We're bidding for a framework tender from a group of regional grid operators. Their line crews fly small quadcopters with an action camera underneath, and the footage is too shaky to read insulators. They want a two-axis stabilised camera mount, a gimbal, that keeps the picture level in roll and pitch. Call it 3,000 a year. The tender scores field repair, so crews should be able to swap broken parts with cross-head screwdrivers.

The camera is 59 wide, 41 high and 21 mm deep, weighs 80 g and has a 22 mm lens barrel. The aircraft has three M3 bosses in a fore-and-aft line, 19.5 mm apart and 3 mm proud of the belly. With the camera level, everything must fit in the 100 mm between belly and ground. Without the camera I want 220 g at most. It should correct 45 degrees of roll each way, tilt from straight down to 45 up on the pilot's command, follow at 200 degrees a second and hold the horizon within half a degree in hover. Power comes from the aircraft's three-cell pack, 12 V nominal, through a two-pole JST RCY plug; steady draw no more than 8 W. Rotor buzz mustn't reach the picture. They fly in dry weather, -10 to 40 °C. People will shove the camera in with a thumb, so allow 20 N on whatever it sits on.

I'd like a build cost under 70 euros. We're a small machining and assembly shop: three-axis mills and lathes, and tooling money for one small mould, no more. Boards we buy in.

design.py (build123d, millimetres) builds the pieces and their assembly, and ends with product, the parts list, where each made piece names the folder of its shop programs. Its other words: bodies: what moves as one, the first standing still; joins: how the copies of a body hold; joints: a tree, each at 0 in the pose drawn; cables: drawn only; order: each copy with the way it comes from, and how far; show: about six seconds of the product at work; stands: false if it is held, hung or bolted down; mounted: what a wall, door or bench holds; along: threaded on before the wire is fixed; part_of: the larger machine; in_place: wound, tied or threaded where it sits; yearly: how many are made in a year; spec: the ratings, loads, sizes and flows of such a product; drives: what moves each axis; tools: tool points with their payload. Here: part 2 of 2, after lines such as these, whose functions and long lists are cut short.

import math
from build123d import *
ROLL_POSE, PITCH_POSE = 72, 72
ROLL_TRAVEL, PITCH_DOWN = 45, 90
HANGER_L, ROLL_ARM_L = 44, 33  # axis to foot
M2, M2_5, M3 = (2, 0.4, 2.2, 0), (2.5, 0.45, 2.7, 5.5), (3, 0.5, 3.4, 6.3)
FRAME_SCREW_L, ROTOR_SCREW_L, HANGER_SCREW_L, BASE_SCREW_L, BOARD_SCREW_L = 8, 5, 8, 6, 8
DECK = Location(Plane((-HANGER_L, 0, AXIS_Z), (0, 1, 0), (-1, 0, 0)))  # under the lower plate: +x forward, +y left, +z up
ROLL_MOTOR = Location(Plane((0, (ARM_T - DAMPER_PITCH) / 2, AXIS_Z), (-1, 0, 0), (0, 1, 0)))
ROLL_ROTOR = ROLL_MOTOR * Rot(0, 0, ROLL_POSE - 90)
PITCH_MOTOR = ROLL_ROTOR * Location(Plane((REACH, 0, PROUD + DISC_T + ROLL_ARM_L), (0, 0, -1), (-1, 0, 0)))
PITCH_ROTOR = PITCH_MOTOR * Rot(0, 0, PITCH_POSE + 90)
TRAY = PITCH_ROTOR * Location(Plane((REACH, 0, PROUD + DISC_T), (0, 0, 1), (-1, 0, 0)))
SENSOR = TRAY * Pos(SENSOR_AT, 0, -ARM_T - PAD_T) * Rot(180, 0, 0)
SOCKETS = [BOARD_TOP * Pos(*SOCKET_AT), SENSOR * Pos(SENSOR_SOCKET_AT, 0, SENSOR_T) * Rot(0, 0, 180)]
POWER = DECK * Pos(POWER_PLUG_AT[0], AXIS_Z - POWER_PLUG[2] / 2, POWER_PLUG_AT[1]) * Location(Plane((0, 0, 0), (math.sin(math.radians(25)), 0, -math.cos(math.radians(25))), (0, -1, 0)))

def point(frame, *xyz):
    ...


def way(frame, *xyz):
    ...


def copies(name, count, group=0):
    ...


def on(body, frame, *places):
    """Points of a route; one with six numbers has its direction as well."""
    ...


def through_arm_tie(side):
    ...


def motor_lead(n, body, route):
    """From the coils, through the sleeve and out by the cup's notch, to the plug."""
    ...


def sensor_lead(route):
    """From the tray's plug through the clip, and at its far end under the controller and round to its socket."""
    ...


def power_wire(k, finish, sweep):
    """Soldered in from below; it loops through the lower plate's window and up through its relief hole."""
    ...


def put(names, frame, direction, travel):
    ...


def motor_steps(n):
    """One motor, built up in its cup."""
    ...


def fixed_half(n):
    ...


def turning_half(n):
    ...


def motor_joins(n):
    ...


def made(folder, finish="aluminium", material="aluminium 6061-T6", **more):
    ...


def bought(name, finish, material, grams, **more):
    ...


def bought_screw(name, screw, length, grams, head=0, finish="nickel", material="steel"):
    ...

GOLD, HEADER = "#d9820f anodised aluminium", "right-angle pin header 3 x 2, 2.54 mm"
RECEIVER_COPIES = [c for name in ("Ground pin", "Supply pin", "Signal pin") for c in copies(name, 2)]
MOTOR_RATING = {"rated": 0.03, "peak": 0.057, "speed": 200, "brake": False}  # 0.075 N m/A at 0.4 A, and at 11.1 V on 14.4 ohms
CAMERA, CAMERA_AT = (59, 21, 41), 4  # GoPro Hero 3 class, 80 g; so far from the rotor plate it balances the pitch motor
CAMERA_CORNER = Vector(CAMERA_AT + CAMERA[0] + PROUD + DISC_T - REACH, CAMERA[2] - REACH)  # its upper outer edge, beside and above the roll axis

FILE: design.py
LOADED_ROLL = math.floor(math.degrees(math.asin((HANGER_L - 1) / CAMERA_CORNER.length) - math.atan2(CAMERA_CORNER.Y, CAMERA_CORNER.X)))  # right side up, 1 short of the lower plate

product = {
    "name": "Two-axis brushless camera gimbal",
    "yearly": 3000,
    "pieces": {
        "Top plate": made("top_plate"),
        "Lower plate": made("lower_plate"),
        "Damper": made("damper", "black rubber", "silicone"),
        "Hanger": made("hanger"),
        "Roll arm": made("roll_arm"),
        "Rotor plate": made("rotor_plate"),
        "Tray": made("tray"),
        "Motor cup": made("motor_cup"),
        "Motor base": made("motor_base", GOLD),
        "Rotor cap": made("rotor_cap", GOLD),
        "Flux ring": made("flux_ring", "nickel", "free-cutting steel 11SMnPb30"),
        "Shaft": made("shaft", "stainless steel", "stainless steel 420"),
        "Lens retainer": made("lens_retainer", "#26282c plastic", "FR4"),
        "Controller": made("controller", "#123c78 plastic", "FR4"),
        "Sensor board": made("sensor_board", "#123c78 plastic", "FR4"),
        "Sensor pad": made("sensor_pad", "dark grey foam", "foam"),  # adhesive on both sides
        "Stator": bought("2208 motor stator, 12 slots, 40 sheets of 0.2, epoxy coated", "#3c6e50 paint", "electrical steel M270-35A", 9.4),
        "Coil": bought("enamelled copper wire 0.17, 95 turns", "copper", "copper", 0.48),
        "Lead sleeve": bought("adhesive-lined heat-shrink sleeve 4, cable bush", "black rubber", "rubber", 0.04),
        "Magnet": bought("arc magnet N42, 8 x 4 x 1.6", "nickel", "neodymium", 0.36),
        "Bearing outer ring": bought("ball bearing 693ZZ 3x8x4", "steel", "bearing steel 100Cr6", 0.55),
        "Bearing inner ring": bought("ball bearing 693ZZ 3x8x4", "steel", "bearing steel 100Cr6", 0.25),
        "Preload washer": bought("curved wave spring washer 3.2 x 6 x 0.15, free height 0.45", "blackened steel", "spring steel", 0.02, flexible=True),
        "Thrust washer": bought("brass shim washer 3.1 x 6 x 0.3", "brass", "brass C260", 0.05),
        "Shaft clip": {"bought": "DIN6799 2.3", "finish": "blackened steel"},
        "Base screw": bought_screw("ISO 7046 countersunk cross-head screw M3x6, with locking patch", M3, BASE_SCREW_L, 0.38, 1.65),
        "Hanger screw": bought_screw("ISO 7046 countersunk cross-head screw M2.5x8, with locking patch", M2_5, HANGER_SCREW_L, 0.31, 1.5),
        "Ring screw": bought_screw("JIS B 1111 pan cross-head screw M2x8, with locking patch", M2, FRAME_SCREW_L, 0.23),
        "Foot screw": bought_screw("JIS B 1111 pan cross-head screw M2x8, with locking patch", M2, FRAME_SCREW_L, 0.23),
        "Rotor screw": bought_screw("wafer cross-head screw M2x5, with locking patch", M2, ROTOR_SCREW_L, 0.15, finish="blackened steel"),
        "Board screw": bought_screw("nylon pan cross-head screw M3x8", M3, BOARD_SCREW_L, 0.11, finish="white plastic", material="PA6"),
        "Board spacer": bought("nylon spacer 3.2 x 5.5 x 2", "white plastic", "PA6", 0.04),
        "Motor header": bought("right-angle pin header 1 x 3, 2.54 mm, 3 A", "black plastic", "brass C260", 0.25),
        "Motor plug": bought("crimp socket housing 1 x 3, 2.54 mm, 3 A", "black plastic", "PA6", 0.35),
        "Receiver header": bought(HEADER, "black plastic", "PBT-GF30", 0.13),
        "Ground pin": bought(HEADER, "nickel", "brass C260", 0.05),
        "Supply pin": bought(HEADER, "nickel", "brass C260", 0.07),
        "Signal pin": bought(HEADER, "nickel", "brass C260", 0.08),
        "Sensor socket": bought("Molex PicoBlade 53261-0471 socket, 4 ways, 1 A", "#e6dcc4 plastic", "brass C260", 0.18),
        "Sensor plug": bought("Molex PicoBlade 51021-0400 plug, 4 ways, 1 A", "white plastic", "PA6", 0.08),
        "Power plug": bought("JST RCY power plug, 2 poles, 3 A", "#d81e2c plastic", "PA6", 0.5),
        "Cable tie": bought("plastic-coated wire tie 2.5 x 0.8, twisted by hand", "white plastic", "PA6", 0.14, flexible=True),
        "Arm tie": bought("plastic-coated wire tie 2.5 x 0.8, twisted by hand", "white plastic", "PA6", 0.08, flexible=True),
        "Safety cord": bought("polyester cord 2 x 1 with an eye and a stainless snap, rated 100 N", "#d81e2c fabric", "fabric", 0.7, flexible=True),
        "Lead clip": bought("wire clip 3 x 0.3 with M2 eye, tinned", "nickel", "steel DC01", 0.09),  # its tongue is bent round the lead
        "Loop tape": bought("hook-and-loop strap 20 x 200", "#1450dc fabric", "fabric", 0.9, flexible=True),
        "Hook tape": bought("hook-and-loop strap 20 x 200", "black fabric", "fabric", 0.4, flexible=True),
    },
    "bodies": {
        "base": ["Top plate-1", "Lower plate-1", "Hanger-1", *fixed_half(0)],  # the dampers let the lower plate move 2 to 3 mm under the top plate
        "roll": ["Roll arm-1", "Arm tie-1", *turning_half(0), *fixed_half(1)],
        "pitch": ["Tray-1", *turning_half(1), "Sensor pad-1", "Sensor board-1", "Sensor socket-2", "Sensor plug-2", "Lead clip-1", "Lens retainer-1", "Loop tape-1", "Hook tape-1"],
    },
    "joins": [
        *[[damper, plate, "snap"] for damper in copies("Damper", 4) for plate in ("Top plate-1", "Lower plate-1")],
        *motor_joins(0), *motor_joins(1),
        *[[c, "Controller-1", "solder"] for c in copies("Motor header", 2) + RECEIVER_COPIES + ["Sensor socket-1"]],
        *[[f"{kind} plug-{n}", f"{kind} {mate}-{n}", "press"] for kind, mate in (("Motor", "header"), ("Sensor", "socket")) for n in (1, 2)],  # held by their spring contacts, and pulled out by hand
        *[[c, "Receiver header-1", "press"] for c in RECEIVER_COPIES],
        ["Sensor socket-2", "Sensor board-1", "solder"], ["Sensor pad-1", "Tray-1", "glue"], ["Sensor board-1", "Sensor pad-1", "glue"],
        ["Cable tie-1", "Hanger-1", "tie"], ["Arm tie-1", "Roll arm-1", "tie"],
        *[[cord, "Top plate-1", "tie"] for cord in copies("Safety cord", 2)],  # slack round the lower plate, which the dampers carry
        ["Loop tape-1", "Tray-1", "tie"],  # the strap only runs through the tray's slots, and slides in them
        ["Loop tape-1", "Lens retainer-1", "sew"], ["Hook tape-1", "Loop tape-1", "sew"],  # both seams are welded ultrasonically, and the hooks close on the loops
    ],
    # Arms and tray clear all of it. The hanger's length sets how far strap and camera may rise on the open side: the controller's limit there is set to suit the camera.
    # With the rated camera that side has LOADED_ROLL, 27 degrees, of the joint's 45
    "joints": [
        {"name": "roll", "type": "hinge", "on": "base", "moves": "roll", "at": point(ROLL_MOTOR, 0, 0, 0), "axis": way(ROLL_MOTOR, 0, 0, 1), "range": [-ROLL_POSE - ROLL_TRAVEL, 0]},
        {"name": "pitch", "type": "hinge", "on": "roll", "moves": "pitch", "at": point(PITCH_MOTOR, 0, 0, 0), "axis": way(PITCH_MOTOR, 0, 0, 1), "range": [-PITCH_POSE - PITCH_DOWN, 0]},
    ],
    "drives": [{"joint": "roll", "by": ["Stator-1", "Flux ring-1"], **MOTOR_RATING}, {"joint": "pitch", "by": ["Stator-2", "Flux ring-2"], **MOTOR_RATING}],
    "tools": [{"on": "Tray-1", "at": point(TRAY, CAMERA_AT + CAMERA[0] / 2, 0, CAMERA[2] / 2), "payload_kg": 0.08}],
    # Rails: VBAT, 11.1 to 12.6 V and up to 1.8 A, from a three-cell pack by the power lead (J1) and a 3 A fuse (F1); there is no switch, it stops when unplugged.
    #   +5V, 60 mA, from the regulator U4: processor, USB bridge, receiver header and sensor lead. +3V3, 6 mA, from the regulator on the sensor board.
    #   The pack and its low-voltage warning are the aircraft's.
    # Roll motor: driver U10 (DRV8313, 2.5 A, with dead time, enable and current trip), header J2, roll lead, 0.9 A peak. Pitch motor: driver U11, header J3, pitch lead, 0.9 A peak.
    # Gyroscope and accelerometer (MPU-6050): I2C of the processor U1, level shifters Q1 and Q2, socket J4, sensor lead. Angle commands: header J5. No brakes, encoders or fans.
    # Tuning: USB socket J6, through the TVS array U6 to the bridge U5
    # Each lead is held on both sides of each joint that it crosses. The pitch and sensor leads loop round the roll joint from the hanger's tie to the roll arm's.
    # From there the sensor lead goes over the pitch cup to the clip on the tray, which turns it forward, so that it stays ahead of the roll arm with the lens straight down
    "cables": [
        *motor_lead(0, "base", on("base", DECK, (-44.7, 0.3, -24.6, 0.3, 0.1, 1), (-37, 3.7, -15.3, 0, 0, 1), (-37.2, 3.7, -9), (-42, 4, -2), (-49, 5, 7), (-48, 0, 13), (-41, -5, 10))),
        *motor_lead(1, "roll", on("roll", PITCH_MOTOR, (20.2, -0.4, -11.7, 0, 0, 1), (20.2, -0.6, -9.2, 0, 0, 1), *through_arm_tie(-1), (31, -1.5, -9.5, 0.4, 0, -1), (34.5, -1.5, -15.5, 1, 0, -1))
                    + on("base", DECK, (-37, 31, -37, -1, -0.6, 0.3), (-42.5, 20, -28), (-40, 10, -22), (-37, 6.8, -14, 0, 0, 1), (-37.5, 8.5, -8), (-41, 15, -6), (-45, 22, -2), (-46, 23, 10), (-45, 17, 18), (-40, 8, 13))),
        *sensor_lead(on("pitch", PITCH_ROTOR, (23.5, 14.2, -1, -0.1, -0.1, -1))
                     + on("roll", PITCH_MOTOR, (-10, 25, -18, 0.3, -0.7, -0.7), (-3, 15, -23, 0.8, -0.7, 0), (12, 10, -23, 1, -0.2, 0), (19, 9, -17, 0, -0.1, 1), (19.3, 6.5, -10), *through_arm_tie(1), (30.5, 1.5, -9.5, 0.1, 0, -1), (31.5, 2, -17.5, 0.8, 0, -1))
                     + on("base", DECK, (-34, 31, -40, -1, -0.8, 0.3), (-37.5, 23.5, -33.5), (-35.5, 17, -27), (-35, 11, -21), (-34.6, 7.3, -14, 0, 0, 1), (-34.6, 7.3, -10), (-37, 8, -4), (-42, 9, -1), (-48, 11, 4), (-52, 11, 12), (-48, 7, 17), (-42, 3, 12), (-37, 0, 6))),
        power_wire(0, "#d81e1e plastic", -15), power_wire(1, "black plastic", -12),
    ],
    "order": [
        *motor_steps(0), *motor_steps(1),
        {"group": "roll link", "steps": [
            {"put": ["Roll arm-1"]}, put("Rotor plate-1", ROLL_ROTOR, (0, 0, -1), 10), put(copies("Foot screw", 2, 0), ROLL_ROTOR, (0, 0, -1), 12),
            put("@drive-2", PITCH_MOTOR, (0, 0, -1), 20), put(copies("Ring screw", 3, 1), PITCH_MOTOR, (0, 0, 1), 12)]},
        {"group": "sensor", "steps": [{"put": ["Sensor board-1"]}, put("Sensor socket-2", SENSOR, (0, 0, 1), 6)]},
        {"group": "cradle", "steps": [
            {"put": ["Tray-1"]}, put("Rotor plate-2", PITCH_ROTOR, (0, 0, -1), 10), put("Lead clip-1", PITCH_ROTOR, (0, 0, -1), 8), put(copies("Foot screw", 2, 1), PITCH_ROTOR, (0, 0, -1), 12),
            put("Sensor pad-1", SENSOR, (0, 0, 1), 6), put("@sensor", SENSOR, (0, 0, 1), 8)]},
        {"group": "controller", "steps": [{"put": ["Controller-1"]}, put("Sensor socket-1", DECK, (0, 0, 1), 6), put(copies("Motor header", 2), DECK, (0, 0, 1), 8), put(["Receiver header-1", *RECEIVER_COPIES], DECK, (0, 0, 1), 8)]},
        {"put": ["Lower plate-1"]}, put("Hanger-1", DECK, (0, 0, -1), 15), put(copies("Hanger screw", 2), DECK, (0, 0, 1), 12),
        put("@drive-1", ROLL_MOTOR, (0, 0, -1), 20), put(copies("Ring screw", 3, 0), ROLL_MOTOR, (0, 0, 1), 12),
        put("@roll link", ROLL_MOTOR, (0, 0, 1), 30), put(copies("Rotor screw", 3, 0), ROLL_MOTOR, (0, 0, 1), 12),
        put("@cradle", PITCH_MOTOR, (0, 0, 1), 40), put(copies("Rotor screw", 3, 1), PITCH_MOTOR, (0, 0, 1), 12),
        put(copies("Board spacer", 4), DECK, (0, 0, 1), 8), put("@controller", DECK, (0, 0, 1), 12), put(copies("Board screw", 4), DECK, (0, 0, 1), 14),  # over the sensor lead, which is laid on the plate first
        put(copies("Motor plug", 2), DECK, (-1, 0, 0), 14), put("Sensor plug-1", DECK, (1, 0, 0), 8), put("Sensor plug-2", SOCKETS[1], (1, 0, 0), 8),
        put("Power plug-1", POWER, (1, 0, 0), 15),  # it comes on its lead, which is soldered in before the board is mounted
        put(copies("Damper", 4), DECK, (0, 0, 1), 12), put("Top plate-1", DECK, (0, 0, 1), 12),
        {"put": copies("Safety cord", 2), "in_place": "threaded"},
        {"put": ["Arm tie-1"], "in_place": "tied"}, {"put": ["Cable tie-1"], "in_place": "tied"},
        {"put": ["Loop tape-1"], "in_place": "threaded"}, {"put": ["Lens retainer-1"], "along": "Loop tape-1"}, put("Hook tape-1", TRAY, (0, 0, 1), 12),  # the strap comes in one length, hook end first
    ],
    "show": [
        {"move": {"roll": -ROLL_POSE, "pitch": -PITCH_POSE}, "seconds": 1.5},
        {"move": {"roll": -ROLL_POSE - LOADED_ROLL}, "seconds": 0.8}, {"move": {"roll": ROLL_TRAVEL - ROLL_POSE}, "seconds": 1}, {"move": {"roll": -ROLL_POSE}, "seconds": 0.6},
        {"move": {"pitch": -PITCH_POSE - PITCH_DOWN}, "seconds": 1}, {"move": {"pitch": -PITCH_POSE}, "seconds": 1},
    ],
    "stands": False,
    "mounted": ["Top plate-1"],  # bolted under the airframe in use
    "part_of": "quadcopter",
    "spec": {"grams": 212, "volts": 12, "watts": 8,
             "loads": [{"on": "Tray-1", "newtons": 20, "way": way(TRAY, 0, 0, -1), "at": point(TRAY, CAMERA_AT + CAMERA[0] / 2, 0, 0)}]},  # a hand that seats the camera; a hard landing gives less
}
